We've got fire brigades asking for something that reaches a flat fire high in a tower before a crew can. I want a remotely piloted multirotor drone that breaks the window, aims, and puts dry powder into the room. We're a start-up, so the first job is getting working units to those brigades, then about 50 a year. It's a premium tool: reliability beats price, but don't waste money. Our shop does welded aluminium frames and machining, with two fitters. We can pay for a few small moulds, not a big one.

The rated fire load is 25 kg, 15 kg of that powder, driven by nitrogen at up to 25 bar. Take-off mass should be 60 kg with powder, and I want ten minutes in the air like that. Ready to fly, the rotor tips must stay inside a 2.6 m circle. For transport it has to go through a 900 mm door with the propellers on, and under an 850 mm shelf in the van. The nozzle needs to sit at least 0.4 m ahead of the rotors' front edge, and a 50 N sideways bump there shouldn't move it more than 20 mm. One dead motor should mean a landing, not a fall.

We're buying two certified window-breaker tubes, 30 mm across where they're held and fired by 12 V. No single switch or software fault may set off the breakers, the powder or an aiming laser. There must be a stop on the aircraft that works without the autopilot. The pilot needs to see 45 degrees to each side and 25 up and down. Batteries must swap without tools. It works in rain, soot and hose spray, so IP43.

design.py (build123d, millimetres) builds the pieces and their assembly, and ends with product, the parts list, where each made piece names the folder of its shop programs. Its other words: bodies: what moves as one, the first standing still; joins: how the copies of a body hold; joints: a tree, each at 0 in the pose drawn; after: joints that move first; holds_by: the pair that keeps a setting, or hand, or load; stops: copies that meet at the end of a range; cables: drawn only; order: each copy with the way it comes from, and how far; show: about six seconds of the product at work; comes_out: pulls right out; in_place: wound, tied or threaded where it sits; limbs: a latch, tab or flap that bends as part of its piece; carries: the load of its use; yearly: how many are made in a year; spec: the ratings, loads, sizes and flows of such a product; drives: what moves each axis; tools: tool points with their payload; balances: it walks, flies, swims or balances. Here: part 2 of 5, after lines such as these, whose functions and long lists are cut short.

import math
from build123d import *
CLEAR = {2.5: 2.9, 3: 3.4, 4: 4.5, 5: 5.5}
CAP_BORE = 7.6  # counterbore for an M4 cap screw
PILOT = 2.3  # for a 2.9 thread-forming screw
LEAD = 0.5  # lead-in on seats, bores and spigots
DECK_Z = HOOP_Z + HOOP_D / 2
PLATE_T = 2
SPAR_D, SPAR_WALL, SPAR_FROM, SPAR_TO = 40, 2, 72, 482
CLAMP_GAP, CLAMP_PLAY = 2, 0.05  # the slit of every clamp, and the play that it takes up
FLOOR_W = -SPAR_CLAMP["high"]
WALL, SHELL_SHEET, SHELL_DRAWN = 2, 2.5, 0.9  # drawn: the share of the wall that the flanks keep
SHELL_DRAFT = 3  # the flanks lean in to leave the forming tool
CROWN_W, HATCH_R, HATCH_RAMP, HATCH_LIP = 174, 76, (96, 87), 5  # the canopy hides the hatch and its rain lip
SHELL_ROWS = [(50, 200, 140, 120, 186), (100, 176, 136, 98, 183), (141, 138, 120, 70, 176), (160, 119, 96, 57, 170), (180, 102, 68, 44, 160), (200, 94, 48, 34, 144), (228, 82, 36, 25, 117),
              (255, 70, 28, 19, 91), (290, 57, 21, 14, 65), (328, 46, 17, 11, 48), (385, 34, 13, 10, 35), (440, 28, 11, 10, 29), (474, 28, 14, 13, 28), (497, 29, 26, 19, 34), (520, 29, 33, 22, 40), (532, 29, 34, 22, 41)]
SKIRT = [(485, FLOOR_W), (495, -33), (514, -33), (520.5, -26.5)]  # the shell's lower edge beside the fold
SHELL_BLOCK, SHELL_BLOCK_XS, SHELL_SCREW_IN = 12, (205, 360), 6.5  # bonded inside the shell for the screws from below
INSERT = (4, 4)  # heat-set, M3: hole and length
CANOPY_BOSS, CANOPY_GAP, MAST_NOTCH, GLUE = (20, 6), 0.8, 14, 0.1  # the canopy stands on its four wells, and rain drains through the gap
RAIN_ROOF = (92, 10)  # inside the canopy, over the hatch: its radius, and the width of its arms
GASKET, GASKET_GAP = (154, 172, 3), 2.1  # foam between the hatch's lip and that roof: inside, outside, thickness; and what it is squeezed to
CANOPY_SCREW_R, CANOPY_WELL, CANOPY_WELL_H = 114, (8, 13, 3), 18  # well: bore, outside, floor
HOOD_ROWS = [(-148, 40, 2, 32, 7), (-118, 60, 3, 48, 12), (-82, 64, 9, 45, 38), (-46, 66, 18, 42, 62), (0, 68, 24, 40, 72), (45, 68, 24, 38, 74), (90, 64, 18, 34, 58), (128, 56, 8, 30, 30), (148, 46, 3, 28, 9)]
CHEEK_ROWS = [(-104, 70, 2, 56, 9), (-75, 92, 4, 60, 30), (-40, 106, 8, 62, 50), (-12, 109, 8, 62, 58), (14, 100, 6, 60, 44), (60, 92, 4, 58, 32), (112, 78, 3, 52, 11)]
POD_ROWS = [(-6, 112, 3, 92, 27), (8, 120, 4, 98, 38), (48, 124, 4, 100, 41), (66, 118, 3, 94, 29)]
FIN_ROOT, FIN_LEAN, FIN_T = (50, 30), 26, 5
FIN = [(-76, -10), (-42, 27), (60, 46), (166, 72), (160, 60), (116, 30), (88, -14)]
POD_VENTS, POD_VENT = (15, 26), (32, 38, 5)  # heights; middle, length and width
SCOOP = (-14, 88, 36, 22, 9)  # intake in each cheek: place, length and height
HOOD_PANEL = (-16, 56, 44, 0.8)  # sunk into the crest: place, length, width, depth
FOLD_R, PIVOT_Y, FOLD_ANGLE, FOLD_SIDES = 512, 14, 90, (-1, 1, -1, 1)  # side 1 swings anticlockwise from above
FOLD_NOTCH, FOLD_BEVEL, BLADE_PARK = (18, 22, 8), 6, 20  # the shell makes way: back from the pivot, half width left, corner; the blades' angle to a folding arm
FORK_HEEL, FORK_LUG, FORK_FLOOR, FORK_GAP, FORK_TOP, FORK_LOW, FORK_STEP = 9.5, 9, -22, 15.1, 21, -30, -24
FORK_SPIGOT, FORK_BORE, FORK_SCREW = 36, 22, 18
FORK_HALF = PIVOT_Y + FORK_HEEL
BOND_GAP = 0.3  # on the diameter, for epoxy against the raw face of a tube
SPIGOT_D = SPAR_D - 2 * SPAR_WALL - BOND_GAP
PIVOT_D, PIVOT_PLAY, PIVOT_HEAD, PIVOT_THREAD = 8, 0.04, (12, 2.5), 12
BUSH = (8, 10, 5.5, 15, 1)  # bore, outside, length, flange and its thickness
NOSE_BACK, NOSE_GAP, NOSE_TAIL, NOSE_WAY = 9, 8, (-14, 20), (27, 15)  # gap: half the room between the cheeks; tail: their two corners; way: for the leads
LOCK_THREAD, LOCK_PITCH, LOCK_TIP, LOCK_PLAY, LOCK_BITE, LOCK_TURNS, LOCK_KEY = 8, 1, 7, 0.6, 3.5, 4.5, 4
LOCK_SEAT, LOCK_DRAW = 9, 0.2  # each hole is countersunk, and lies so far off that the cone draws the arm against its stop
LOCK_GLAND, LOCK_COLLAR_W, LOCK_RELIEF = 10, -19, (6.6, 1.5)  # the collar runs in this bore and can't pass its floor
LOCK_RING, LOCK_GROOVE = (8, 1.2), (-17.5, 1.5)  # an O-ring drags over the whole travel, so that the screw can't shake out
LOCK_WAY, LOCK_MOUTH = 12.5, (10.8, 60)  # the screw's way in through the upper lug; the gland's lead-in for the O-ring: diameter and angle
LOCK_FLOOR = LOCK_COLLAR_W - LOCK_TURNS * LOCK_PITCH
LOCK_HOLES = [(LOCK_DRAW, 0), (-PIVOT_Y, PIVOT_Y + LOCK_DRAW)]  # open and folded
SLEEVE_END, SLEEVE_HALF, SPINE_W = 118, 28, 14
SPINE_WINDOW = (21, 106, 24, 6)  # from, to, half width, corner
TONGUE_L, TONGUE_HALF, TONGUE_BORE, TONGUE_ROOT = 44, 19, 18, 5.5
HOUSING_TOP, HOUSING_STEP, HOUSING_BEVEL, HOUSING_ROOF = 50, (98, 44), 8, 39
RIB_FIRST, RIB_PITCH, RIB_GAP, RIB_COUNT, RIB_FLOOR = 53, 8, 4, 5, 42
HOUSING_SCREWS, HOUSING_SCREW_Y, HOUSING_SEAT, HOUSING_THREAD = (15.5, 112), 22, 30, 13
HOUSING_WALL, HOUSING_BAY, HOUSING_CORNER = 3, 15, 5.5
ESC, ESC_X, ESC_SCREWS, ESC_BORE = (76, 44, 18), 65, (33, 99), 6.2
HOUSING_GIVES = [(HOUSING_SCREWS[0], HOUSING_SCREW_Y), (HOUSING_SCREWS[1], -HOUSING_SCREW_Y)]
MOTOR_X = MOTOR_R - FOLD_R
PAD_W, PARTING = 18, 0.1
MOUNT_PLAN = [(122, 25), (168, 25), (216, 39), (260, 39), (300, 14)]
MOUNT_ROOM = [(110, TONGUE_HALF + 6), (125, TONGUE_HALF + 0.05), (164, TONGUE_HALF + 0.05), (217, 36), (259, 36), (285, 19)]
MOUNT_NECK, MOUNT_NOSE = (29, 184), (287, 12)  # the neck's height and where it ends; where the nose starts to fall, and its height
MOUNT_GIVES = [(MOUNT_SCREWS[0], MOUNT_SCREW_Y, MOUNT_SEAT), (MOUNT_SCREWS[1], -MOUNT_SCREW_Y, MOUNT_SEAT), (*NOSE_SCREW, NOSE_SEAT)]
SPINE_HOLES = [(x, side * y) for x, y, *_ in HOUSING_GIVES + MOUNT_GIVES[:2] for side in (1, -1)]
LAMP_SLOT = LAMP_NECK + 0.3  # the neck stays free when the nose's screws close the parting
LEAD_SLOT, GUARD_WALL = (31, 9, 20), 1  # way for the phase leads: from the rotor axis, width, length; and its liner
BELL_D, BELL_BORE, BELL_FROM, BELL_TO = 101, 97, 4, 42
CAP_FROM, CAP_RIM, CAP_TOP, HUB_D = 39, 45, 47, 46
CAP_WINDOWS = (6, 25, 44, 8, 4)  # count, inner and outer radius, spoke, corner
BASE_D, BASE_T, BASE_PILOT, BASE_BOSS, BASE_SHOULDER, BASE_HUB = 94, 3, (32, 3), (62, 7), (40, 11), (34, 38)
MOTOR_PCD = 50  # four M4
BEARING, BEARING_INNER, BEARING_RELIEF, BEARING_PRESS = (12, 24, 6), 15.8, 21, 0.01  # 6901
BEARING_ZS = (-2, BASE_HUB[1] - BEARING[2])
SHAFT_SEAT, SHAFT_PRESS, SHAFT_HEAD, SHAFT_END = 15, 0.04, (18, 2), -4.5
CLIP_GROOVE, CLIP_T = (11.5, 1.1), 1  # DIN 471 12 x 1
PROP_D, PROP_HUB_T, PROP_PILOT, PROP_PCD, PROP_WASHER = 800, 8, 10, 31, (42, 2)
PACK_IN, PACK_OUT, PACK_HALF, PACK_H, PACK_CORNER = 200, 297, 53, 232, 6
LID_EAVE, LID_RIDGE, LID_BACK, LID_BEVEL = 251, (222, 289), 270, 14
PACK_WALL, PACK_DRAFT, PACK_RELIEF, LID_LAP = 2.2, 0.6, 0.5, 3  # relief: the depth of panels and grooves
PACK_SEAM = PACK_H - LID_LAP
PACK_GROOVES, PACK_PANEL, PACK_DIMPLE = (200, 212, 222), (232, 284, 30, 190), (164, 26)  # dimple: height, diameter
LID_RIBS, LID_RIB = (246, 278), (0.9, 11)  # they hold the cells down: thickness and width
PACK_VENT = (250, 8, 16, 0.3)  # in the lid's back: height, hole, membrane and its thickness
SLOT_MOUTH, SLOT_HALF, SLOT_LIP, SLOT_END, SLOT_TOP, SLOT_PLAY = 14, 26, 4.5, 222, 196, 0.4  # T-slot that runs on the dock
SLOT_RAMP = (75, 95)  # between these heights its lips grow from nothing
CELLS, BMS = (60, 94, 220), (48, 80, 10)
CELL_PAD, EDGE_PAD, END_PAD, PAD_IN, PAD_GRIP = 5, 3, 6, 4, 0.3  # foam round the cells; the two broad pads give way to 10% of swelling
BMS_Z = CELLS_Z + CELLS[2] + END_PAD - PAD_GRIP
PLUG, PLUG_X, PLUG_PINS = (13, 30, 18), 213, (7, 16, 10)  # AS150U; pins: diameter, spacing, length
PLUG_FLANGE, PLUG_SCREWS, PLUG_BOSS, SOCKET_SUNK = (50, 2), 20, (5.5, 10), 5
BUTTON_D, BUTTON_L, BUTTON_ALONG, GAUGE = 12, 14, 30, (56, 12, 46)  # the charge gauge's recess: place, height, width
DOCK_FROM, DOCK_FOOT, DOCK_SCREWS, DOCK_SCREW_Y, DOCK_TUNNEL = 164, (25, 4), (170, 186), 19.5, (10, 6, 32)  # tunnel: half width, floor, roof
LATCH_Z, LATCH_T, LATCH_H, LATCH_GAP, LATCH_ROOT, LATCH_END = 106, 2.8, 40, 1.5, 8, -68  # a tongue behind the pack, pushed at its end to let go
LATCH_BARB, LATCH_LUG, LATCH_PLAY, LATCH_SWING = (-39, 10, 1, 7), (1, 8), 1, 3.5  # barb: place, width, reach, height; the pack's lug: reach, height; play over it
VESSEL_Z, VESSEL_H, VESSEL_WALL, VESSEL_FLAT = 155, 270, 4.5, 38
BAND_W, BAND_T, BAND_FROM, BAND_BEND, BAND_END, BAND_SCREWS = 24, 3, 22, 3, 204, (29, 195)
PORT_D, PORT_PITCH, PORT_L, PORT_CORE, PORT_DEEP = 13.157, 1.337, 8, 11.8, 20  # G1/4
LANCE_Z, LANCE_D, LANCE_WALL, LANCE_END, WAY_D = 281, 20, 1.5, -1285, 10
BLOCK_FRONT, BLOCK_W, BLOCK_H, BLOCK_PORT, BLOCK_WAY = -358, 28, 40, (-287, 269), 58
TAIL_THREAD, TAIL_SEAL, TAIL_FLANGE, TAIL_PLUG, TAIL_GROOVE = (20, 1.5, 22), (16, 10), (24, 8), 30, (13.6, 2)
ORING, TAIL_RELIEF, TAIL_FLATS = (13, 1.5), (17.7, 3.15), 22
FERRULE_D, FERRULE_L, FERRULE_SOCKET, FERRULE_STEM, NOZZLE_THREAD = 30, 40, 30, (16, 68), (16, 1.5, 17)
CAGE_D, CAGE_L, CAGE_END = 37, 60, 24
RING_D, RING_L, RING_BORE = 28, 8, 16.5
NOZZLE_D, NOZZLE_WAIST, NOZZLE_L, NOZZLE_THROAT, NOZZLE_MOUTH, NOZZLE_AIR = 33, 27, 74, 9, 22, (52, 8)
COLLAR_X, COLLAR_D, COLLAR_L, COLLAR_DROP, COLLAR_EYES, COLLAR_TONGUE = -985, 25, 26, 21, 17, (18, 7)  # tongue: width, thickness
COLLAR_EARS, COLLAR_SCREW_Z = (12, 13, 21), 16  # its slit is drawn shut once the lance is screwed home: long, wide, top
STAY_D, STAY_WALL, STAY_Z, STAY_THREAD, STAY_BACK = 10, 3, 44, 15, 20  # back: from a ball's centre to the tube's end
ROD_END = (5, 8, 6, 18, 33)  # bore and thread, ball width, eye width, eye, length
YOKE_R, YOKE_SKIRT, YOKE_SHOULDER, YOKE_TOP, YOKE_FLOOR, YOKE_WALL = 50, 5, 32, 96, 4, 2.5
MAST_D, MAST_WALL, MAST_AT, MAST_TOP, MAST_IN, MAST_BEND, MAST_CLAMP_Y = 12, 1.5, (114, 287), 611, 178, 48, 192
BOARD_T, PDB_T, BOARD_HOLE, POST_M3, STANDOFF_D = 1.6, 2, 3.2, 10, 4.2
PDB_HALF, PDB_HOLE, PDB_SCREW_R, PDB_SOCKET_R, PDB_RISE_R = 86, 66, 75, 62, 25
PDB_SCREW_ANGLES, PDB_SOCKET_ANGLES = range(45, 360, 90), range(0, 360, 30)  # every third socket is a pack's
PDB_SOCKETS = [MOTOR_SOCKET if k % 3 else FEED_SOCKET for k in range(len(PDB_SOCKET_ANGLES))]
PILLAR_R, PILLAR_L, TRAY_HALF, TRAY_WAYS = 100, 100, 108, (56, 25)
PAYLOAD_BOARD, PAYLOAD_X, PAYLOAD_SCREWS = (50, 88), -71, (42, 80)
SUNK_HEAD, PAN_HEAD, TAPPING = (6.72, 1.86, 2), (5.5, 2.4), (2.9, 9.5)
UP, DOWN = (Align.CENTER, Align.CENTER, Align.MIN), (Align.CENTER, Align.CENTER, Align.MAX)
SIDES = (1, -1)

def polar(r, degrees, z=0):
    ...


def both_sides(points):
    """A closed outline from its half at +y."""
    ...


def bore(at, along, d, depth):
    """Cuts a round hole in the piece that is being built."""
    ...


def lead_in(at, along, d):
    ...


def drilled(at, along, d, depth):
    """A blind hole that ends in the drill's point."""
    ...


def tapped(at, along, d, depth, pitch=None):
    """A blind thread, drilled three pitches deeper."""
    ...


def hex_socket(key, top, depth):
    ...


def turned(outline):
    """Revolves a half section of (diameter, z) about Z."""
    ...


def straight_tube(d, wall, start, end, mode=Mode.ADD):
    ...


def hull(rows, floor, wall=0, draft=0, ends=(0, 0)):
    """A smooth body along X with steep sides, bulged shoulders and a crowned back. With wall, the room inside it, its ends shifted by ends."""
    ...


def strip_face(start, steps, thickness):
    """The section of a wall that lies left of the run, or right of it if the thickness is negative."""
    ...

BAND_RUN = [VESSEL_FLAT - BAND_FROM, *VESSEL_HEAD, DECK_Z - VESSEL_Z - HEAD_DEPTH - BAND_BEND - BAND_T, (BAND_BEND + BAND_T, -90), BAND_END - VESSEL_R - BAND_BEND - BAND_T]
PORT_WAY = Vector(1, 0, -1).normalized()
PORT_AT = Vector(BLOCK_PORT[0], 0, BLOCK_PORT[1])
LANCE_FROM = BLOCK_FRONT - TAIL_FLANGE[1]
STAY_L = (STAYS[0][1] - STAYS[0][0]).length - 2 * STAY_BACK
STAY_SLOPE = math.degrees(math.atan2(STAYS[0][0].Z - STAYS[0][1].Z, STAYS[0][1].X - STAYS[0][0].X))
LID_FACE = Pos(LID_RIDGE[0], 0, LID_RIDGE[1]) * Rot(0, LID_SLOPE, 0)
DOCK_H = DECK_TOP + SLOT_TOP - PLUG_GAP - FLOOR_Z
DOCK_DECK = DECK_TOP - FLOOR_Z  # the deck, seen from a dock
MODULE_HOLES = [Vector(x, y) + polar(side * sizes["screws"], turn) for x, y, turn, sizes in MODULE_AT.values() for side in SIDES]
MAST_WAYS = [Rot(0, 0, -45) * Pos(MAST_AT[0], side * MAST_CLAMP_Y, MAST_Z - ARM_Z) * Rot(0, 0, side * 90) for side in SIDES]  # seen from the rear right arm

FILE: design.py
def make_pack_dock():
    """A T-rail with the taper of the pack's slot, the socket in its top and the latch behind it. z = 0 is the lower plate"""
    neck, head, (way, floor, roof) = SLOT_MOUTH - SLOT_PLAY, SLOT_HALF - SLOT_PLAY, DOCK_TUNNEL
    foot, front, lip, latch = DOCK_DECK + SLOT_RAMP[0] + 10, PACK_IN - LATCH_GAP, PACK_IN + SLOT_LIP + SLOT_PLAY, DOCK_DECK + LATCH_Z
    place, wide, reach, high = LATCH_BARB
    with BuildPart() as dock:
        for z, grow in ((foot, (DOCK_H - foot) * math.tan(math.radians(PACK_DRAFT))), (DOCK_H, 0)):
            with BuildSketch(Plane.XY.offset(z)):
                Polygon(*both_sides([(PACK_IN, neck), (lip - grow, neck), (lip - grow, head + grow), (SLOT_END - SLOT_PLAY + grow, head + grow)]), align=None)
        loft(ruled=True)
        chamfer(dock.edges().group_by(Axis.Z)[-1], 1)
        with BuildSketch(Plane.XZ):
            Polygon((DOCK_FROM, 0), (PACK_IN, 0), (PACK_IN, DOCK_H - 10), (PACK_IN - 14, DOCK_H - 10), (DOCK_FROM, DOCK_FOOT[1]), align=None)
        extrude(amount=neck, both=True)
        with Locations((DOCK_FROM, 0, 0)):
            Box(PACK_IN - 8 - DOCK_FROM, 2 * DOCK_FOOT[0], DOCK_FOOT[1], align=(Align.MIN, Align.CENTER, Align.MIN))
        with Locations(*[(x, side * DOCK_SCREW_Y) for x in DOCK_SCREWS for side in SIDES]):
            Hole(CLEAR[4] / 2)
        with Locations((PACK_IN, LATCH_ROOT, latch + high / 2)):
            Box(2 * reach, 2 * neck + 1, LATCH_H + 2 * LATCH_GAP, align=(Align.MIN, Align.MAX, Align.CENTER), mode=Mode.SUBTRACT)
        with BuildSketch(Plane.XY.offset(latch + high / 2)) as tongue:
            Polygon((front - LATCH_T, neck), (front - LATCH_T, LATCH_END), (front, LATCH_END), (front, LATCH_ROOT), (PACK_IN, LATCH_ROOT), (PACK_IN, neck), align=None)
            fillet(tongue.vertices().group_by(Axis.Y)[0], 1)
        extrude(amount=LATCH_H / 2, both=True)
        with BuildSketch(Plane.XZ.offset(-place)):
            Polygon((front, latch), (PACK_IN + reach, latch), (PACK_IN + reach, latch + 1), (front, latch + high), align=None)
        extrude(amount=wide / 2, both=True)
        with Locations((PLUG_X + PLUG[0] / 2, 0, floor)):
            Box(SLOT_END - DOCK_FROM, 2 * way, roof - floor, align=(Align.MAX, Align.CENTER, Align.MIN), mode=Mode.SUBTRACT)
        with Locations((PLUG_X, 0, DOCK_H)):
            Box(PLUG[0] + 0.3, PLUG[1] + 0.3, PLUG[2], align=DOWN, mode=Mode.SUBTRACT)
            Box(PLUG[0] + 0.3, 3 * SLOT_HALF, SOCKET_SUNK, align=DOWN, mode=Mode.SUBTRACT)
            Box(PLUG[0], 2 * way + 4, DOCK_H - floor, align=DOWN, mode=Mode.SUBTRACT)
        with Locations((PLUG_X, 0, foot)):
            Box(PLUG[0] + 1, 2 * (head - 1.5), floor - 2 - foot, align=UP, mode=Mode.SUBTRACT)
        for side in SIDES:
            bore((PLUG_X, side * PLUG_SCREWS, DOCK_H - SOCKET_SUNK), (0, 0, -1), PILOT, TAPPING[1])
    return dock.part


def make_tray():
    with BuildPart() as tray:
        with BuildSketch() as flat:
            RegularPolygon(TRAY_HALF, 8, major_radius=False, rotation=22.5)
            fillet(flat.vertices(), 8)
            with PolarLocations(PILLAR_R, 4):
                Circle(CLEAR[4] / 2, mode=Mode.SUBTRACT)
            with GridLocations(2 * TRAY_WAYS[0], 2 * TRAY_WAYS[0], 2, 2):
                Circle(TRAY_WAYS[1] / 2, mode=Mode.SUBTRACT)
            with Locations(*MODULE_HOLES):
                Circle(STANDOFF_D / 2, mode=Mode.SUBTRACT)
            with Locations((PAYLOAD_X, 0)), GridLocations(*PAYLOAD_SCREWS, 2, 2):
                Circle(STANDOFF_D / 2, mode=Mode.SUBTRACT)
        extrude(amount=PLATE_T)
    return tray.part


def make_distribution_board():
    with BuildPart() as board:
        with BuildSketch():
            Circle(PDB_HALF)
            Circle(PDB_HOLE / 2, mode=Mode.SUBTRACT)
            with PolarLocations(PDB_SCREW_R, 4, 45):
                Circle(BOARD_HOLE / 2, mode=Mode.SUBTRACT)
            for angle, socket in zip(PDB_SOCKET_ANGLES, PDB_SOCKETS):
                with PolarLocations(PDB_SOCKET_R, 1, angle), GridLocations(0, socket["pitch"], 1, 2):
                    Circle(socket["pin"] / 2 + 0.15, mode=Mode.SUBTRACT)
        extrude(amount=PDB_T)
    return board.part


def make_payload_board():
    with BuildPart() as board:
        with BuildSketch():
            Rectangle(*PAYLOAD_BOARD)
            with GridLocations(*PAYLOAD_SCREWS, 2, 2):
                Circle(BOARD_HOLE / 2, mode=Mode.SUBTRACT)
        extrude(amount=BOARD_T)
    return board.part



def shell_body(wall, floor):
    """The body with the fairings of its four arms, which lie along x and y. With wall, the room inside it, which is also the forming tool."""
    with BuildPart(mode=Mode.PRIVATE) as quarter:
        add(hull(SHELL_ROWS, floor, wall * SHELL_DRAWN, SHELL_DRAFT))
        split(bisect_by=Plane.XY.offset(CROWN_W - wall), keep=Keep.BOTTOM)
        for side in SIDES:
            split(bisect_by=Plane((0, 0, 0), z_dir=(1, side, 0)))
    with BuildPart(mode=Mode.PRIVATE) as body:
        with PolarLocations(0, 4):
            add(quarter.part)
        with BuildSketch(Plane.XY.offset(floor)):
            Circle(SHELL_ROWS[1][0])
        extrude(amount=CROWN_W - wall - floor)
        with Locations((0, 0, CROWN_W - wall)):
            Cone(*(r - wall / 4 for r in HATCH_RAMP), HATCH_LIP, align=UP)
    return body.part


NOTCH_EDGE = [(-FOLD_NOTCH[0], 2 * FORK_HALF), (-FOLD_NOTCH[0], FOLD_NOTCH[1]), (SKIRT[-1][0] - FOLD_R - FOLD_BEVEL, FOLD_NOTCH[1]), (SKIRT[-1][0] - FOLD_R + FOLD_BEVEL, FOLD_NOTCH[1] - 2 * FOLD_BEVEL)]


def fold_notch():
    """Where the folding sleeve passes the shell's flank"""
    with BuildSketch() as notch:
        Polygon(*NOTCH_EDGE, (NOTCH_EDGE[-1][0], NOTCH_EDGE[0][1]), align=None)
        fillet(notch.vertices().sort_by_distance(NOTCH_EDGE[1])[0], FOLD_NOTCH[2])
    return notch.sketch


def make_shell():
    """Open below, where the lower plate closes it; a skirt covers each fold."""
    low = SKIRT[1][1]
    with BuildPart() as shell:
        add(shell_body(0, low))
        Box(2 * SKIRT[-1][0], 2 * SKIRT[-1][0], 3 * CROWN_W, mode=Mode.INTERSECT)
        add(shell_body(WALL, low - 5), mode=Mode.SUBTRACT)
        for plane in (Plane.XZ, Plane.YZ):
            with BuildSketch(plane):
                for side in SIDES:
                    Polygon(*[(side * x, z) for x, z in (*SKIRT[2:], (SKIRT[-1][0], low))][::-side], align=None)
            extrude(amount=2 * FORK_HALF, both=True, mode=Mode.SUBTRACT)
        with BuildSketch(Plane.XY.offset(FLOOR_W)):
            Rectangle(2 * SKIRT[0][0], 2 * SKIRT[0][0])
        with BuildSketch(Plane.XY.offset(low)):
            Rectangle(2 * SKIRT[1][0], 2 * SKIRT[1][0])
        loft(mode=Mode.SUBTRACT)
        bore((0, 0, CROWN_W), (0, 0, 1), 2 * HATCH_R, 2 * HATCH_LIP)
        with PolarLocations(PACK_IN, 4, 45), Locations((0, 0, FLOOR_W + DOCK_H + 0.5)):  # the docks pass through the wall
            Box(40, 2 * SLOT_MOUTH, 2 * DOCK_H, align=DOWN, mode=Mode.SUBTRACT)
        with Locations(*MAST_WAYS), Locations((0, 0, MAST_NOTCH / 2)):
            Box(MAST_AT[1] - MAST_CLAMP_Y, MAST_NOTCH, DOCK_H, align=(Align.MIN, Align.CENTER, Align.MAX), mode=Mode.SUBTRACT)
        for turn, side in zip(range(0, 360, 90), FOLD_SIDES):
            bore(polar(CANOPY_SCREW_R, turn, CROWN_W), (0, 0, -1), CLEAR[3], 2 * WALL)
            extrude(Rot(0, 0, turn) * Pos(FOLD_R, 0, 0) * Rot(90 - 90 * side, 0, 0) * fold_notch(), amount=HOUSING_TOP, both=True, mode=Mode.SUBTRACT)
    return shell.part


def make_shell_block():
    """Screwed to the lower plate first; the shell is then cemented to its slanted end, so that each hole meets its screw"""
    with BuildPart() as block:
        Box(2 * SHELL_SCREW_IN, SHELL_BLOCK, SHELL_BLOCK, align=(Align.MAX, Align.CENTER, Align.MIN))
        split(bisect_by=Plane(Rot(0, 90 - SHELL_DRAFT, 0)), keep=Keep.BOTTOM)
        bore((-SHELL_SCREW_IN, 0, 0), (0, 0, 1), INSERT[0], SHELL_BLOCK)
    return block.part


def make_canopy_boss():
    """Bonded under the shell's crown; it holds an insert"""
    with BuildPart() as boss:
        Cylinder(CANOPY_BOSS[0] / 2, CANOPY_BOSS[1], align=DOWN)
        Hole(INSERT[0] / 2)
    return boss.part


def make_hatch_gasket():
    """Keeps powder and hose water off the boards"""
    with BuildPart() as gasket:
        straight_tube(GASKET[1], (GASKET[1] - GASKET[0]) / 2, 0, GASKET[2])
    return gasket.part


def make_canopy():
    """A hood between two cheeks and two vented pods, with a swept fin on each shoulder."""
    bodies = (HOOD_ROWS, CHEEK_ROWS, POD_ROWS)
    with BuildPart() as canopy:
        for k, rows in enumerate(bodies):
            add(hull(rows, -8 - k))
        for side in SIDES:
            with BuildSketch(Plane(Pos(0, side * FIN_ROOT[0], FIN_ROOT[1]) * Rot(90 - side * FIN_LEAN, 0, 0))) as fin:
                Polygon(*FIN[::-1], align=None)
                fillet(fin.vertices().sort_by(Axis.Y)[-1], 1.5)
            extrude(amount=FIN_T / 2, both=True)
        split(bisect_by=Plane.XY.offset(CANOPY_GAP))
        with BuildPart(mode=Mode.SUBTRACT):
            with BuildSketch(Plane.XY.offset(FIN_ROOT[1])), Locations((HOOD_PANEL[0], 0)):
                RectangleRounded(*HOOD_PANEL[1:3], 8)
            extrude(amount=60)
            add(hull(HOOD_ROWS, -10, HOOD_PANEL[3]), mode=Mode.SUBTRACT)
        for k, rows in enumerate(bodies):
            add(hull(rows, -12 - k, WALL, ends=(WALL + 1, -WALL - 1)), mode=Mode.SUBTRACT)
        with BuildSketch(Plane.XY.offset(HATCH_LIP + GASKET_GAP)):  # sheds what the vents let in beyond the hatch's lip
            Circle(RAIN_ROOF[0])
            with PolarLocations(0, 2, 45, 180):
                Rectangle(2 * CANOPY_SCREW_R, RAIN_ROOF[1])
        extrude(amount=WALL)
        with PolarLocations(CANOPY_SCREW_R, 4, 45):
            Cylinder(CANOPY_WELL[1] / 2, CANOPY_WELL_H, align=UP)
            Cylinder(CLEAR[3] / 2, CANOPY_WELL_H, align=UP, mode=Mode.SUBTRACT)
            with Locations((0, 0, CANOPY_WELL[2])):
                Cylinder(CANOPY_WELL[0] / 2, 40, align=UP, mode=Mode.SUBTRACT)
        for side in SIDES:
            with BuildSketch(Plane.XZ.offset(-side * POD_ROWS[2][3])):
                with Locations(*[(POD_VENT[0], z) for z in POD_VENTS]):
                    SlotOverall(*POD_VENT[1:])
            extrude(amount=-side * 40, mode=Mode.SUBTRACT)
            with BuildSketch(Plane.XZ.offset(-side * (SCOOP[1] - 14))):
                with Locations((SCOOP[0], SCOOP[2])):
                    SlotOverall(*SCOOP[3:], rotation=-12)
            extrude(amount=-side * 40, mode=Mode.SUBTRACT)
    return canopy.part


# ---- Fold

FORK_BACK = SPAR_TO - FOLD_R
FORK_PLAN = [(FORK_BACK, SPAR_D / 2), (-PIVOT_Y, FORK_HALF), (FORK_LUG, FORK_HALF)]


def fork_outline(corners):
    """The fork seen from above. x = 0 is the pivot"""
    with BuildSketch() as outline:
        Polygon(*both_sides(corners), align=None)
        fillet(outline.vertices().group_by(Axis.X)[-1], FORK_LUG)
    return outline.sketch


def make_fold_fork():
    """It serves either hand, so it has two pivot holes. Its slot's floor stops the open arm, and its flank the folded one."""
    with BuildPart() as fork:
        extrude(fork_outline(FORK_PLAN).moved(Pos(0, 0, FORK_LOW)), amount=FORK_TOP - FORK_LOW)
        with Locations((FORK_STEP, 0, -FORK_TOP)):
            Box(FORK_SPIGOT, 100, FORK_TOP, align=(Align.MAX, Align.CENTER, Align.MAX), mode=Mode.SUBTRACT)
        with Locations((FORK_FLOOR, 0, 0)):
            Box(100, 100, 2 * FORK_GAP, align=(Align.MIN, Align.CENTER, Align.CENTER), mode=Mode.SUBTRACT)
        with Locations(Plane((FORK_BACK, 0, 0), z_dir=(-1, 0, 0))):
            Cylinder(SPIGOT_D / 2, FORK_SPIGOT, align=UP)
        chamfer(fork.edges().sort_by(Axis.X)[0], 2 * LEAD)
        bore((FORK_FLOOR, 0, 0), (-1, 0, 0), FORK_BORE, 100)
        for side in SIDES:
            bore((0, side * PIVOT_Y, FORK_TOP), (0, 0, -1), PIVOT_D, FORK_TOP - FORK_LOW)
            lead_in((0, side * PIVOT_Y, FORK_TOP), (0, 0, -1), PIVOT_D)
        with Locations((0, 0, FORK_TOP)):
            CounterSinkHole(LOCK_WAY / 2, LOCK_WAY / 2 + LEAD, FORK_TOP, 90)
        with Locations((0, 0, -FORK_GAP)):
            CounterSinkHole(LOCK_GLAND / 2, LOCK_MOUTH[0] / 2, -FORK_GAP - LOCK_FLOOR, LOCK_MOUTH[1])
        bore((0, 0, FORK_LOW), (0, 0, 1), LOCK_THREAD, LOCK_FLOOR - FORK_LOW)
        bore((FORK_BACK - FORK_SCREW, FORK_HALF, 0), (0, -1, 0), 4, 2 * FORK_HALF)
    return fork.part


def spine_plan():
    end = SLEEVE_END + TONGUE_L
    body = both_sides([(NOSE_BACK, SLEEVE_HALF), (SLEEVE_END, SLEEVE_HALF), (SLEEVE_END, TONGUE_HALF), (end - 1, TONGUE_HALF), (end, TONGUE_HALF - 1)])
    corners = {(FORK_FLOOR, NOSE_TAIL[1]): -FORK_FLOOR - PIVOT_Y, (FORK_FLOOR, NOSE_TAIL[0]): 3, (NOSE_BACK, NOSE_TAIL[0]): TONGUE_ROOT}
    with BuildSketch() as plan:
        Polygon(*body, *corners, align=None)
        for corner, radius in (*corners.items(), *(((SLEEVE_END, side * TONGUE_HALF), TONGUE_ROOT) for side in SIDES)):
            fillet(plan.vertices().sort_by_distance(corner)[0], radius)
    return plan.sketch


def nose_way(inset=0):
    with BuildSketch() as way:
        SlotOverall(*(size - 2 * inset for size in NOSE_WAY))
    return way.sketch


def spine_window():
    start, end, half, corner = SPINE_WINDOW
    with BuildSketch() as window:
        with Locations(((start + end) / 2, 0)):
            RectangleRounded(end - start, 2 * half, corner)
    return window.sketch


def make_spine():
    """The folding arm's backbone: the red band between the two housings. The leads pass between its two cheeks, where nothing closes on them. Turned over, it folds the other way."""
    with BuildPart() as spine:
        extrude(spine_plan(), amount=SPINE_W, both=True)
        with Locations((NOSE_BACK, 0, 0)):
            Box(100, 100, 2 * NOSE_GAP, align=(Align.MAX, Align.CENTER, Align.CENTER), mode=Mode.SUBTRACT)
        extrude(spine_window(), amount=SPINE_W, both=True, mode=Mode.SUBTRACT)
        extrude(Plane.YZ * nose_way(), amount=SPINE_WINDOW[0] + 1, mode=Mode.SUBTRACT)
        bore((SPINE_WINDOW[1] - 1, 0, 0), (1, 0, 0), TONGUE_BORE, 100)
        with Locations((0, PIVOT_Y)):
            Hole(BUSH[1] / 2)
        for side in SIDES:
            lead_in((0, PIVOT_Y, side * SPINE_W), (0, 0, -side), BUSH[1])
            with Locations(*[Plane((x, y, side * SPINE_W), z_dir=(0, 0, side)) for x, y in LOCK_HOLES]):
                CounterSinkHole(LOCK_TIP / 2, LOCK_SEAT / 2, SPINE_W, 90)
        with Locations(*SPINE_HOLES):
            Hole(CLEAR[4] / 2)
    return spine.part


def make_fork_liner():
    """Lines the bore in which the leads slide as the arm folds"""
    outside = FORK_BORE - 2 * GLUE
    with BuildPart() as liner:
        Cylinder(outside / 2, FORK_SPIGOT - FORK_BACK + FORK_FLOOR - GLUE, align=DOWN)
        Cylinder(FORK_BORE / 2 + GUARD_WALL, GUARD_WALL, align=UP)
        Hole(outside / 2 - GUARD_WALL)
    return liner.part


def make_nose_liner():
    """Lines the leads' way into the spine"""
    long = SPINE_WINDOW[0] - NOSE_BACK + GUARD_WALL
    with BuildPart() as liner:
        extrude(nose_way(GLUE), amount=-long)
        extrude(nose_way(-GUARD_WALL), amount=GUARD_WALL)
        extrude(nose_way(GLUE + GUARD_WALL), amount=long, both=True, mode=Mode.SUBTRACT)
    return liner.part


PIVOT_END = FORK_LOW - FORK_TOP + 0.1
PIVOT_OUTLINE = [(PIVOT_D - PIVOT_PLAY - 2 * LEAD, PIVOT_END), (PIVOT_D - PIVOT_PLAY, PIVOT_END + LEAD), (PIVOT_D - PIVOT_PLAY, 0), (PIVOT_HEAD[0], 0),
                 (PIVOT_HEAD[0], PIVOT_HEAD[1] - LEAD), (PIVOT_HEAD[0] - 2 * LEAD, PIVOT_HEAD[1])]


def make_pivot_pin():
    with BuildPart() as pin:
        turned([(0, PIVOT_END), *PIVOT_OUTLINE, (0, PIVOT_HEAD[1])])
        tapped((0, 0, PIVOT_END), (0, 0, 1), 5, PIVOT_THREAD)
    return pin.part


LOCK_END, LOCK_PIN, LOCK_COLLAR = LOCK_BITE - SPINE_W, LOCK_TIP - LOCK_PLAY, LOCK_GLAND - 0.1
LOCK_CONE = [(LOCK_PIN - 2 * LEAD, LOCK_END), (LOCK_PIN, LOCK_END - LEAD), *[(d, (LOCK_SEAT - d) / 2 - LOCK_DRAW - SPINE_W) for d in (LOCK_PIN, LOCK_COLLAR)]]
LOCK_STEM = [(LOCK_THREAD - 2 * LEAD, FORK_LOW), (LOCK_THREAD, FORK_LOW + LEAD), (LOCK_THREAD, LOCK_COLLAR_W), (LOCK_COLLAR, LOCK_COLLAR_W)]


def make_lock_screw():
    """Put in from inside the fork, so that it is captive. Its tip enters the spine's cheek, and its cone takes up the play. Backed off, it stands out under the fork as a warning."""
    with BuildPart() as screw:
        turned([(0, FORK_LOW), *LOCK_STEM, *LOCK_CONE[::-1], (0, LOCK_END)])
        straight_tube(LOCK_GLAND, (LOCK_GLAND - LOCK_RELIEF[0]) / 2, LOCK_COLLAR_W - LOCK_RELIEF[1], LOCK_COLLAR_W, Mode.SUBTRACT)
        straight_tube(LOCK_GLAND, (LOCK_GLAND - LOCK_RING[0]) / 2, LOCK_GROOVE[0], sum(LOCK_GROOVE), Mode.SUBTRACT)
        drilled((0, 0, FORK_LOW), (0, 0, 1), LOCK_KEY, LOCK_KEY)
        hex_socket(LOCK_KEY, FORK_LOW + LOCK_KEY - LEAD, LOCK_KEY - LEAD)
    return screw.part


# ---- Sleeve and motor mount

def housing_plan():
    with BuildSketch() as plan:
        with Locations(((FORK_HEEL + SLEEVE_END) / 2, 0)):
            RectangleRounded(SLEEVE_END - FORK_HEEL, 2 * SLEEVE_HALF, 3)
    return plan.sketch


def housing_room():
    start, end = SPINE_WINDOW[:2]
    with BuildSketch() as room:
        with Locations(((start + end) / 2, 0)):
            Rectangle(end - start, 2 * (SLEEVE_HALF - HOUSING_WALL))
        with Locations(((FORK_HEEL + SLEEVE_END) / 2, 0)):
            Rectangle(SLEEVE_END - FORK_HEEL - 2 * HOUSING_WALL, 2 * HOUSING_BAY)
        fillet(room.vertices().filter_by(lambda v: abs(v.Y) > HOUSING_BAY + 1 or not start - 1 < v.X < end + 1), HOUSING_CORNER)
    return room.sketch


def make_controller_housing():
    """Cools one speed controller in the rotor wash. Two like ones close on the spine: each gives two screws and takes two."""
    with BuildPart() as housing:
        extrude(housing_plan().moved(Pos(0, 0, SPINE_W)), amount=HOUSING_TOP - SPINE_W)
        with BuildSketch(Plane.YZ):
            with Locations((SLEEVE_HALF, HOUSING_TOP), (-SLEEVE_HALF, HOUSING_TOP)):
                RegularPolygon(HOUSING_BEVEL, 4)
        extrude(amount=SLEEVE_END, mode=Mode.SUBTRACT)
        with BuildSketch(Plane.XZ):
            Polygon((HOUSING_STEP[0] - HOUSING_TOP + HOUSING_STEP[1], HOUSING_TOP), HOUSING_STEP, (SLEEVE_END, HOUSING_STEP[1]), (SLEEVE_END, HOUSING_TOP), align=None)
        extrude(amount=SLEEVE_HALF, both=True, mode=Mode.SUBTRACT)
        with Locations(*[(RIB_FIRST + k * RIB_PITCH, 0, RIB_FLOOR) for k in range(RIB_COUNT)]):
            Box(RIB_GAP, 80, 20, align=UP, mode=Mode.SUBTRACT)
        extrude(housing_room(), amount=HOUSING_ROOF, mode=Mode.SUBTRACT)
        for x, y in HOUSING_GIVES:
            bore((x, y, SPINE_W), (0, 0, 1), CLEAR[4], 40)
            bore((x, y, HOUSING_SEAT), (0, 0, 1), CAP_BORE, 40)
            tapped((x, -y, SPINE_W), (0, 0, 1), 4, HOUSING_THREAD)
        for x in ESC_SCREWS:
            bore((x, 0, HOUSING_ROOF), (0, 0, 1), CLEAR[3], 20)
            bore((x, 0, RIB_FLOOR), (0, 0, 1), ESC_BORE, 20)
    return housing.part


def mount_plan():
    with BuildSketch() as plan:
        Polygon(*both_sides(MOUNT_PLAN), align=None)
        fillet(plan.vertices().filter_by_position(Axis.X, MOUNT_PLAN[1][0], MOUNT_PLAN[3][0]), 40)
        fillet(plan.vertices().group_by(Axis.X)[-1], 3)
    return plan.sketch


def mount_room():
    with BuildSketch() as room:
        Polygon(*both_sides(MOUNT_ROOM), align=None)
        fillet(room.vertices().filter_by_position(Axis.X, MOUNT_ROOM[2][0], MOUNT_ROOM[4][0]), 37)
        fillet(room.vertices().group_by(Axis.X)[-1], 9)
    return room.sketch


def lead_slot(inset=0):
    with BuildSketch() as slot:
        with Locations((-LEAD_SLOT[0], 0)):
            SlotOverall(LEAD_SLOT[2] - 2 * inset, LEAD_SLOT[1] - 2 * inset, rotation=90)
    return slot.sketch


def make_lead_guard():
    """Lines the slot through mount and motor base, so that the phase leads don't chafe. z = 0 is the mount's ceiling"""
    with BuildPart() as guard:
        extrude(lead_slot(0.1), amount=PAD_W - SPINE_W + BASE_BOSS[1])
        extrude(lead_slot(-1.5), amount=-GUARD_WALL)
        extrude(lead_slot(0.1 + GUARD_WALL), amount=PAD_W, both=True, mode=Mode.SUBTRACT)
    return guard.part


def make_motor_mount():
    """Half of the twin mount. Each half takes its motor's screws from inside before the two are closed on the spine's tongue."""
    start, end = MOUNT_PLAN[0][0], MOUNT_PLAN[-1][0]
    with BuildPart() as mount:
        extrude(mount_plan(), amount=MOUNT_NECK[0])
        with BuildSketch(Plane.XZ):
            Polygon((start, PARTING), (end, PARTING), (end, MOUNT_NOSE[1]), (MOUNT_NOSE[0], PAD_W), (MOUNT_NECK[1], PAD_W), (start, MOUNT_NECK[0]), align=None)
        extrude(amount=BELL_D, both=True, mode=Mode.INTERSECT)
        extrude(mount_room(), amount=SPINE_W, mode=Mode.SUBTRACT)
        with Locations((end, 0, 0)):  # holds the lamp's neck
            Box(40, LAMP_SLOT, LAMP_SLOT, mode=Mode.SUBTRACT)
        with Locations((MOTOR_X, 0)):
            Hole(BASE_PILOT[0] / 2)
            with PolarLocations(MOTOR_PCD / 2, 4, 45):
                Hole(CLEAR[4] / 2)
        lead_in((MOTOR_X, 0, PAD_W), (0, 0, -1), BASE_PILOT[0])
        extrude(lead_slot().moved(Pos(MOTOR_X, 0)), amount=MOUNT_NECK[0], mode=Mode.SUBTRACT)
        for x, y, seat in MOUNT_GIVES:
            bore((x, y, 0), (0, 0, 1), CLEAR[4], 40)
            bore((x, y, seat), (0, 0, 1), CAP_BORE, 40)
            bore((x, -y, 0), (0, 0, 1), 4, 40)
    return mount.part


# ---- Motor

PILOT_D = BASE_PILOT[0] - 0.05
BASE_FOOT = [(PILOT_D - 2 * LEAD, -BASE_PILOT[1]), (PILOT_D, LEAD - BASE_PILOT[1]), (PILOT_D, 0), (BASE_D - 2 * LEAD, 0), (BASE_D, LEAD)]
BASE_STEPS = [(BASE_HUB[0] - 0.05 - 2 * LEAD, BASE_HUB[1]), (BASE_HUB[0] - 0.05, BASE_HUB[1] - LEAD), (BASE_HUB[0] - 0.05, BASE_SHOULDER[1]), (BASE_SHOULDER[0], BASE_SHOULDER[1]), (BASE_SHOULDER[0], BASE_BOSS[1]),
              (BASE_BOSS[0], BASE_BOSS[1]), (BASE_BOSS[0], BASE_T), (BASE_D - 2 * LEAD, BASE_T), (BASE_D, BASE_T - LEAD)]
SEAT_D = BEARING[1] - BEARING_PRESS
BASE_UPPER_SEAT = [(SEAT_D + 2 * LEAD, BASE_HUB[1]), (SEAT_D, BASE_HUB[1] - LEAD), (SEAT_D, BEARING_ZS[1]), (BEARING_RELIEF, BEARING_ZS[1])]
BASE_LOWER_SEAT = [(SEAT_D + 2 * LEAD, -BASE_PILOT[1]), (SEAT_D, LEAD - BASE_PILOT[1]), (SEAT_D, BEARING_ZS[0] + BEARING[2]), (BEARING_RELIEF, BEARING_ZS[0] + BEARING[2])]


def make_motor_base():
    """Carries the stator outside and both bearings inside"""
    with BuildPart() as base:
        turned([*BASE_FOOT, *BASE_STEPS[::-1], *BASE_UPPER_SEAT, *BASE_LOWER_SEAT[::-1]])
        with PolarLocations(MOTOR_PCD / 2, 4, 45):
            Hole(4 / 2)
        extrude(lead_slot(), amount=BASE_BOSS[1], mode=Mode.SUBTRACT)
    return base.part


CAP_SPIGOT = [(BELL_BORE - 0.05 - 2 * LEAD, CAP_FROM), (BELL_BORE - 0.05, CAP_FROM + LEAD), (BELL_BORE - 0.05, BELL_TO), (BELL_D, BELL_TO)]
CAP_DOME = [(HUB_D, CAP_TOP), (BELL_D - 2, CAP_RIM), (BELL_D, CAP_RIM - 1)]

CAP_SEAT = [(SHAFT_HEAD[0] + 0.4, CAP_TOP), (SHAFT_HEAD[0] + 0.4, CAP_TOP - SHAFT_HEAD[1]), (SHAFT_SEAT + 2 * LEAD, CAP_TOP - SHAFT_HEAD[1]), (SHAFT_SEAT, CAP_TOP - SHAFT_HEAD[1] - LEAD), (SHAFT_SEAT, CAP_FROM)]


def cap_windows():
    count, inner, outer, spoke, corner = CAP_WINDOWS
    with BuildSketch() as windows:
        Circle(outer)
        Circle(inner, mode=Mode.SUBTRACT)
        with PolarLocations(0, count // 2, 0, 180):
            Rectangle(BELL_D, spoke, mode=Mode.SUBTRACT)
        fillet(windows.vertices(), corner)
    return windows.sketch


def make_rotor_cap():
    """Takes the torque from the magnet ring straight to the propeller's screws."""
    with BuildPart() as cap:
        turned([*CAP_SPIGOT, *CAP_DOME[::-1], *CAP_SEAT])
        extrude(cap_windows(), amount=CAP_TOP, mode=Mode.SUBTRACT)
        with Locations((0, 0, CAP_TOP)), PolarLocations(PROP_PCD / 2, 4, 45):
            Hole(4 / 2)
    return cap.part


SHAFT_STEM = [(BEARING[0] - 2 * LEAD, SHAFT_END), (BEARING[0], SHAFT_END + LEAD), (BEARING[0], BASE_HUB[1]), (SHAFT_SEAT + SHAFT_PRESS - 2 * LEAD, BASE_HUB[1]), (SHAFT_SEAT + SHAFT_PRESS, BASE_HUB[1] + LEAD),
              (SHAFT_SEAT + SHAFT_PRESS, CAP_TOP - SHAFT_HEAD[1]), (SHAFT_HEAD[0], CAP_TOP - SHAFT_HEAD[1])]
SHAFT_PILOT = [(PROP_PILOT - 0.05 - 2 * LEAD, CAP_TOP + PROP_HUB_T - 1), (PROP_PILOT - 0.05, CAP_TOP + PROP_HUB_T - 1 - LEAD), (PROP_PILOT - 0.05, CAP_TOP), (SHAFT_HEAD[0], CAP_TOP)]


def make_rotor_shaft():
    """Its head lies between cap and propeller, and a circlip holds it behind the inner bearing"""
    with BuildPart() as shaft:
        turned([(0, SHAFT_END), *SHAFT_STEM, *SHAFT_PILOT[::-1], (0, SHAFT_PILOT[0][1])])
        straight_tube(BEARING[0] + 1, (BEARING[0] + 1 - CLIP_GROOVE[0]) / 2, BEARING_ZS[0] - CLIP_GROOVE[1], BEARING_ZS[0], Mode.SUBTRACT)
    return shaft.part


def make_propeller_washer():
    with BuildPart() as washer:
        with BuildSketch():
            Circle(PROP_WASHER[0] / 2)
            Circle(PROP_PILOT / 2, mode=Mode.SUBTRACT)
            with PolarLocations(PROP_PCD / 2, 4, 45):
                Circle(CLEAR[4] / 2, mode=Mode.SUBTRACT)
        extrude(amount=PROP_WASHER[1])
    return washer.part


# ---- Packs

def pack_plan(inset=0, z=PACK_SEAM):
    with BuildSketch(Plane.XY.offset(z)) as plan:
        with Locations(((PACK_IN + PACK_OUT) / 2, 0)):
            RectangleRounded(PACK_OUT - PACK_IN - 2 * inset, 2 * (PACK_HALF - inset), PACK_CORNER - inset)
    return plan.sketch


def slot_core(start, end, half, top):
    """Cuts a way that opens downward, with draft"""
    with BuildSketch(Plane.XY.offset(top)) as plan:
        Polygon(*both_sides([(start, half), (end, half)]), align=None)
    extrude(plan.sketch, amount=top + 1, dir=(0, 0, -1), taper=-PACK_DRAFT, mode=Mode.SUBTRACT)


def plug_window():
    with BuildPart(mode=Mode.PRIVATE) as window:
        with Locations((PLUG_X, 0, SLOT_TOP)):
            Box(PLUG[0] + 0.3, PLUG[1] + 0.3, PACK_WALL, align=UP)
    return window.part


def make_pack_case():
    """The cells stand in foam ahead of the T-slot. The dock's latch catches over the lug on its back."""
    (start, end, low, high), (ramp, lips), lean = PACK_PANEL, SLOT_RAMP, math.tan(math.radians(PACK_DRAFT))
    behind, ledge, face = PACK_IN - 10, LATCH_Z - LATCH_PLAY, Pos(PACK_OUT, 0, PACK_SEAM) * Rot(0, PACK_DRAFT, 0)
    with BuildPart() as case:
        extrude(pack_plan(), amount=-PACK_SEAM, taper=PACK_DRAFT)
        fillet(case.edges().group_by(Axis.Z)[0], PACK_WALL + 1)
        extrude(pack_plan(PACK_WALL / 2 + 0.05), amount=LID_LAP)
        with BuildSketch(Plane.XZ.offset(-LATCH_BARB[0])):
            Polygon((PACK_IN + PACK_WALL, ledge), (PACK_IN - LATCH_LUG[0], ledge), (PACK_IN - LATCH_LUG[0], ledge - 1), (PACK_IN + PACK_WALL, ledge - LATCH_LUG[1]), align=None)
        extrude(amount=LATCH_BARB[1] / 2, both=True)
        with BuildPart(mode=Mode.SUBTRACT) as room:
            extrude(pack_plan(PACK_WALL, PACK_H), amount=PACK_WALL - PACK_H, taper=PACK_DRAFT)
            fillet(room.edges().group_by(Axis.Z)[0], 1)
            slot_core(behind, SLOT_END + PACK_WALL, SLOT_HALF + PACK_WALL, SLOT_TOP + PACK_WALL)
            with Locations(*[(PLUG_X, side * PLUG_SCREWS, SLOT_TOP) for side in SIDES]):
                Cone(PLUG_BOSS[0] / 2 + 0.2, PLUG_BOSS[0] / 2, PLUG_BOSS[1], align=UP, mode=Mode.SUBTRACT)
        slot_core(PACK_IN + SLOT_LIP, SLOT_END, SLOT_HALF, SLOT_TOP)
        slot_core(behind, PACK_IN + 2 * SLOT_LIP, SLOT_MOUTH, SLOT_TOP)
        with BuildPart(mode=Mode.SUBTRACT):
            for z, x in ((-1, PACK_IN), (ramp, PACK_IN + 1), (lips, PACK_IN + SLOT_LIP)):
                with BuildSketch(Plane.XY.offset(z)):
                    Polygon(*both_sides([(x, SLOT_HALF + (SLOT_TOP - z) * lean), (PLUG_X, SLOT_HALF + (SLOT_TOP - z) * lean)]), align=None)
            loft(ruled=True)
        add(plug_window(), mode=Mode.SUBTRACT)
        for z in PACK_GROOVES:
            with BuildSketch(Plane.XY.offset(z)):
                with Locations((start, 0)):
                    Rectangle(PACK_OUT, 3 * PACK_HALF, align=(Align.MIN, Align.CENTER))
                add(pack_plan(PACK_RELIEF + (PACK_SEAM - z) * lean, 0), mode=Mode.SUBTRACT)
            extrude(amount=1.5, both=True, mode=Mode.SUBTRACT)
        with Locations(face * Pos(0, 0, PACK_DIMPLE[0] - PACK_SEAM) * Rot(0, 90, 0)):
            Cylinder(PACK_DIMPLE[1] / 2, 2 * PACK_RELIEF, mode=Mode.SUBTRACT)
        for side in SIDES:
            with BuildSketch(Plane(Pos(0, side * PACK_HALF, PACK_SEAM) * Rot(90 - side * PACK_DRAFT, 0, 0))):
                with Locations(((start + end) / 2, (low + high) / 2 - PACK_SEAM)):
                    RectangleRounded(end - start, high - low, 6)
            extrude(amount=PACK_RELIEF, both=True, mode=Mode.SUBTRACT)
            bore((PLUG_X, side * PLUG_SCREWS, SLOT_TOP + PLUG_BOSS[1]), (0, 0, -1), PILOT, PLUG_BOSS[1] - 1.5)
    return case.part


def lid_body(inset):
    """The gabled lid with bevelled shoulders; with inset, the room inside it."""
    with BuildPart(mode=Mode.PRIVATE) as body:
        extrude(pack_plan(inset), amount=LID_RIDGE[1] - PACK_SEAM + 1, taper=PACK_DRAFT)
        back = math.degrees(math.atan2(LID_RIDGE[1] - LID_BACK, LID_RIDGE[0] - PACK_IN))
        cuts = [LID_FACE, Pos(PACK_IN, 0, LID_BACK) * Rot(0, -back, 0), *[Pos(0, side * (PACK_HALF - LID_BEVEL), LID_RIDGE[1]) * Rot(-side * 52, 0, 0) for side in SIDES],
                *[Pos(PACK_OUT, side * (PACK_HALF - 8), LID_EAVE) * Rot(0, 0, side * 45) * Rot(0, 50, 0) for side in SIDES]]
        for cut in cuts:
            split(bisect_by=Plane(cut).offset(-inset), keep=Keep.BOTTOM)
        fillet(body.edges().filter_by(lambda edge: edge.bounding_box().min.Z > PACK_SEAM + 1), PACK_WALL + 1 - inset)
    return body.part


def lid_moulding():
    """Its rebate is bonded over the case's rim, and its four ribs bear on the cells' top pad."""
    along, high, wide = GAUGE
    with BuildPart(mode=Mode.PRIVATE) as lid:
        add(lid_body(0))
        with BuildPart(mode=Mode.SUBTRACT):
            add(lid_body(PACK_WALL))
            with BuildSketch(Plane.XY.offset(BMS_Z - PAD_GRIP)):
                with Locations(*[(x, side * (PACK_HALF - LID_RIB[1] / 2)) for x in LID_RIBS for side in SIDES]):
                    Rectangle(*LID_RIB)
            extrude(amount=LID_RIDGE[1] - BMS_Z, taper=-PACK_DRAFT, mode=Mode.SUBTRACT)
        extrude(pack_plan(PACK_WALL / 2), amount=LID_LAP, mode=Mode.SUBTRACT)
        with BuildSketch(Plane(LID_FACE * Pos(along, 0, 0))):
            Rectangle(high, wide)
        extrude(amount=-PACK_RELIEF, taper=45, mode=Mode.SUBTRACT)
    return lid.part


def make_pack_lid():
    with BuildPart() as lid:
        add(lid_moulding())
        with Locations(LID_FACE * Pos(BUTTON_ALONG, 0, 0)):
            Cylinder(BUTTON_D / 2 + 0.1, 4 * PACK_WALL, mode=Mode.SUBTRACT)
        bore((PACK_IN, 0, PACK_VENT[0]), (1, 0, 0), PACK_VENT[1], 2 * PACK_WALL)
    return lid.part


def foam_pad(long, wide, thick):
    with BuildPart() as pad:
        with BuildSketch():
            RectangleRounded(long, wide, 2)
        extrude(amount=thick)
    return pad.part


def make_cell_pad():
    return foam_pad(CELLS[2] - 4 * PAD_IN, CELLS[1] - 2 * PAD_IN, CELL_PAD)


def make_edge_pad():
    return foam_pad(CELLS[2] / 2, CELLS[0] - 2 * PAD_IN, EDGE_PAD)


def make_end_pad():
    return foam_pad(CELLS[0] - 2 * PAD_IN, CELLS[1], END_PAD)


# ---- Powder system

def make_vessel_band():
    """One of four straps that cradle the vessel. z = 0 is the vessel's bottom."""
    with BuildPart() as band:
        extrude(Plane.XZ * strip_face((BAND_FROM, 0), BAND_RUN, -BAND_T), amount=BAND_W / 2, both=True)
        bore((BAND_SCREWS[0], 0, 1), (0, 0, -1), CLEAR[5], 2 * BAND_T)
        bore((BAND_SCREWS[1], 0, DECK_Z - VESSEL_Z + 1), (0, 0, -1), CLEAR[4], 2 * BAND_T)
    return band.part


def make_lance_block():
    """Leads the powder from the hose's port into the lance's socket."""
    mouth, thread, pitch, length = Vector(BLOCK_FRONT, 0, LANCE_Z), *TAIL_THREAD
    with BuildPart() as block:
        with BuildSketch(Plane.XZ):
            Polygon((BLOCK_FRONT, DECK_Z - BLOCK_H), (PORT_AT.X - (PORT_AT.Z - DECK_Z + BLOCK_H), DECK_Z - BLOCK_H), (PORT_AT.X + DECK_Z - PORT_AT.Z, DECK_Z), (BLOCK_FRONT, DECK_Z), align=None)
        extrude(amount=BLOCK_W / 2, both=True)
        bore(mouth, (1, 0, 0), thread, length + 1)
        drilled(mouth, (1, 0, 0), thread - pitch, length + 1 + 3 * pitch)  # its cone leads the O-ring in
        drilled(mouth, (1, 0, 0), TAIL_SEAL[0] - 0.5, length + TAIL_SEAL[1] + 8)
        bore(mouth, (1, 0, 0), TAIL_SEAL[0], length + TAIL_SEAL[1] + 8)
        drilled(mouth, (1, 0, 0), WAY_D, BLOCK_WAY)
        bore(PORT_AT, -PORT_WAY, PORT_D, PORT_L + 2.5)
        drilled(PORT_AT, -PORT_WAY, PORT_CORE, PORT_DEEP)
    return block.part


TAIL_L = TAIL_THREAD[2] + TAIL_SEAL[1] + 6
TAIL_SCREWED = [(TAIL_SEAL[0] - 0.06 - 2 * LEAD, TAIL_L), (TAIL_SEAL[0] - 0.06, TAIL_L - LEAD), (TAIL_SEAL[0] - 0.06, TAIL_THREAD[2]), (TAIL_THREAD[0], TAIL_THREAD[2] - 2), (TAIL_THREAD[0], 0), (TAIL_FLANGE[0], 0)]
TAIL_PLUG_D = LANCE_D - 2 * LANCE_WALL - BOND_GAP
TAIL_BONDED = [(TAIL_PLUG_D - 2 * LEAD, -TAIL_FLANGE[1] - TAIL_PLUG), (TAIL_PLUG_D, LEAD - TAIL_FLANGE[1] - TAIL_PLUG), (TAIL_PLUG_D, -TAIL_FLANGE[1]), (TAIL_FLANGE[0], -TAIL_FLANGE[1])]
TAIL_GROOVE_Z = TAIL_L - 5


def make_lance_tail():
    """Bonded into the lance, and screwed into the block behind an O-ring. z points aft from the block's face."""
    with BuildPart() as tail:
        turned([(WAY_D, TAIL_L), *TAIL_SCREWED, *TAIL_BONDED[::-1], (WAY_D, TAIL_BONDED[0][1])])
        straight_tube(TAIL_THREAD[0], (TAIL_THREAD[0] - TAIL_GROOVE[0]) / 2, TAIL_GROOVE_Z, TAIL_GROOVE_Z + TAIL_GROOVE[1], Mode.SUBTRACT)
        straight_tube(TAIL_THREAD[0] + 1, (TAIL_THREAD[0] + 1 - TAIL_RELIEF[0]) / 2, 0, TAIL_RELIEF[1], Mode.SUBTRACT)
        with PolarLocations(TAIL_FLATS / 2, 2):  # for the spanner
            Box(TAIL_FLANGE[0], TAIL_FLANGE[0], TAIL_FLANGE[1], align=(Align.MIN, Align.CENTER, Align.MAX), mode=Mode.SUBTRACT)
    return tail.part


def make_lance():
    with BuildPart() as lance:
        straight_tube(LANCE_D, LANCE_WALL, 0, LANCE_FROM - LANCE_END)
    return lance.part


FERRULE_NECK = FERRULE_L - FERRULE_SOCKET
FERRULE_TIP = FERRULE_NECK + FERRULE_STEM[1] + NOZZLE_THREAD[2]
FERRULE_FRONT = [(FERRULE_STEM[0] - 2, FERRULE_TIP), (FERRULE_STEM[0], FERRULE_TIP - 1), (FERRULE_STEM[0], FERRULE_NECK), (FERRULE_D - 4, FERRULE_NECK), (FERRULE_D, FERRULE_NECK - 2)]
FERRULE_REAR = [(FERRULE_D - 6, -FERRULE_SOCKET), (FERRULE_D - 5, 8 - FERRULE_SOCKET), (FERRULE_D, 10 - FERRULE_SOCKET)]
FERRULE_BORE = [(LANCE_D + BOND_GAP + 2 * LEAD, -FERRULE_SOCKET), (LANCE_D + BOND_GAP, LEAD - FERRULE_SOCKET), (LANCE_D + BOND_GAP, 0), (WAY_D, 0)]


def make_lance_ferrule():
    """The gold collar on the lance's end; its stem carries cage, ring and nozzle. z points forward from the lance's end."""
    with BuildPart() as ferrule:
        turned([(WAY_D, FERRULE_TIP), *FERRULE_FRONT, *FERRULE_REAR[::-1], *FERRULE_BORE])
    return ferrule.part


def make_nozzle_cage():
    """Four bowed ribs round the stem, held between ferrule and ring."""
    with BuildPart() as cage:
        with BuildSketch(Plane.XZ):
            with BuildLine():
                ThreePointArc((CAGE_END / 2, 0), (CAGE_D / 2, CAGE_L / 2), (CAGE_END / 2, CAGE_L))
                Polyline((CAGE_END / 2, CAGE_L), (FERRULE_STEM[0] / 2 + 0.15, CAGE_L), (FERRULE_STEM[0] / 2 + 0.15, CAGE_L - 7), (CAGE_END / 2 - 1, CAGE_L - 7))
                ThreePointArc((CAGE_END / 2 - 1, CAGE_L - 7), (CAGE_D / 2 - 3.5, CAGE_L / 2), (CAGE_END / 2 - 1, 7))
                Polyline((CAGE_END / 2 - 1, 7), (FERRULE_STEM[0] / 2 + 0.15, 7), (FERRULE_STEM[0] / 2 + 0.15, 0), (CAGE_END / 2, 0))
            make_face()
        revolve(axis=Axis.Z)
        for turn in (45, 135):
            with BuildSketch(Plane.XZ.rotated((0, 0, turn))):
                with Locations((0, CAGE_L / 2)):
                    SlotOverall(CAGE_L - 18, 15, rotation=90)
            extrude(amount=CAGE_D, both=True, mode=Mode.SUBTRACT)
    return cage.part


RING_OUTLINE = [(RING_D - 2 * LEAD, RING_L), (RING_D, RING_L - LEAD), (RING_D, 0)]


def make_nozzle_ring():
    with BuildPart() as ring:
        turned([(RING_BORE, RING_L), *RING_OUTLINE, (RING_BORE, 0)])
    return ring.part


NOZZLE_FRONT = [(NOZZLE_D - 3, NOZZLE_L), (NOZZLE_D, NOZZLE_L - 1.5), (NOZZLE_D, NOZZLE_L - 13)]
NOZZLE_REAR = [(NOZZLE_WAIST - 2, 0), (NOZZLE_WAIST, 1), (NOZZLE_WAIST, 20), (NOZZLE_WAIST + 3, 24), (NOZZLE_WAIST + 3, NOZZLE_L - 15), (NOZZLE_D, NOZZLE_L - 13)]
NOZZLE_CONE = [(NOZZLE_MOUTH, NOZZLE_L), (NOZZLE_MOUTH - 2, NOZZLE_L - 8), (NOZZLE_MOUTH - 2, NOZZLE_L - 36), (NOZZLE_THROAT, NOZZLE_L - 39.3)]


def make_nozzle():
    with BuildPart() as nozzle:
        turned([(NOZZLE_THROAT, 0), *NOZZLE_REAR, *NOZZLE_FRONT[1::-1], *NOZZLE_CONE])
        tapped((0, 0, 0), (0, 0, 1), NOZZLE_THREAD[0], NOZZLE_THREAD[2] + 2.5, NOZZLE_THREAD[1])
        for turn in (0, 90):
            bore(polar(NOZZLE_D / 2, turn, NOZZLE_AIR[0]), polar(-1, turn), NOZZLE_AIR[1], NOZZLE_D)
    return nozzle.part


def make_stay_collar():
    """Clamped on the lance once that is screwed home; both stays are bolted under its tongue."""
    tongue = Pos(0, 0, -COLLAR_DROP) * Rot(0, STAY_SLOPE, 0) * Pos(0, 0, ROD_END[1] / 2)
    with BuildPart() as collar:
        with Locations(Rot(0, 90, 0)):
            Cylinder(COLLAR_D / 2, COLLAR_L)
        with BuildSketch(Plane(tongue)):
            SlotCenterToCenter(2 * COLLAR_EYES, COLLAR_TONGUE[0], rotation=90)
            with GridLocations(0, 2 * COLLAR_EYES, 1, 2):
                Circle(CLEAR[5] / 2, mode=Mode.SUBTRACT)
        extrude(amount=COLLAR_TONGUE[1])
        with Locations(tongue * Pos(0, 0, 1)):
            Box(COLLAR_TONGUE[0] - 2, LANCE_D, COLLAR_DROP - LANCE_D / 2, align=UP)
        Box(*COLLAR_EARS, align=UP)
        bore((-COLLAR_L, 0, 0), (1, 0, 0), LANCE_D + CLAMP_PLAY, 2 * COLLAR_L)
        Box(COLLAR_L, CLAMP_GAP, COLLAR_EARS[2], align=UP, mode=Mode.SUBTRACT)
        bore((0, -COLLAR_D, COLLAR_SCREW_Z), (0, 1, 0), CLEAR[4], 2 * COLLAR_D)
    return collar.part


def make_lance_stay():
    with BuildPart() as stay:
        straight_tube(STAY_D, STAY_WALL, 0, STAY_L)
        tapped((0, 0, 0), (0, 0, 1), 5, STAY_THREAD)
        tapped((0, 0, STAY_L), (0, 0, -1), 5, STAY_THREAD)
    return stay.part


# ---- Gimbal and antennas

def yoke_dome(inset):
    with BuildSketch(Plane.XZ) as half:
        with BuildLine():
            Polyline((0, YOKE_TOP - inset), (0, YOKE_SKIRT - inset), (YOKE_R - inset, YOKE_SKIRT - inset), (YOKE_R - inset, YOKE_SHOULDER))
            TangentArc((YOKE_R - inset, YOKE_SHOULDER), (YOKE_R / 3 - inset / 2, YOKE_TOP - inset), tangent=(0, 1))
            Line((YOKE_R / 3 - inset / 2, YOKE_TOP - inset), (0, YOKE_TOP - inset))
        make_face()
    return half.sketch
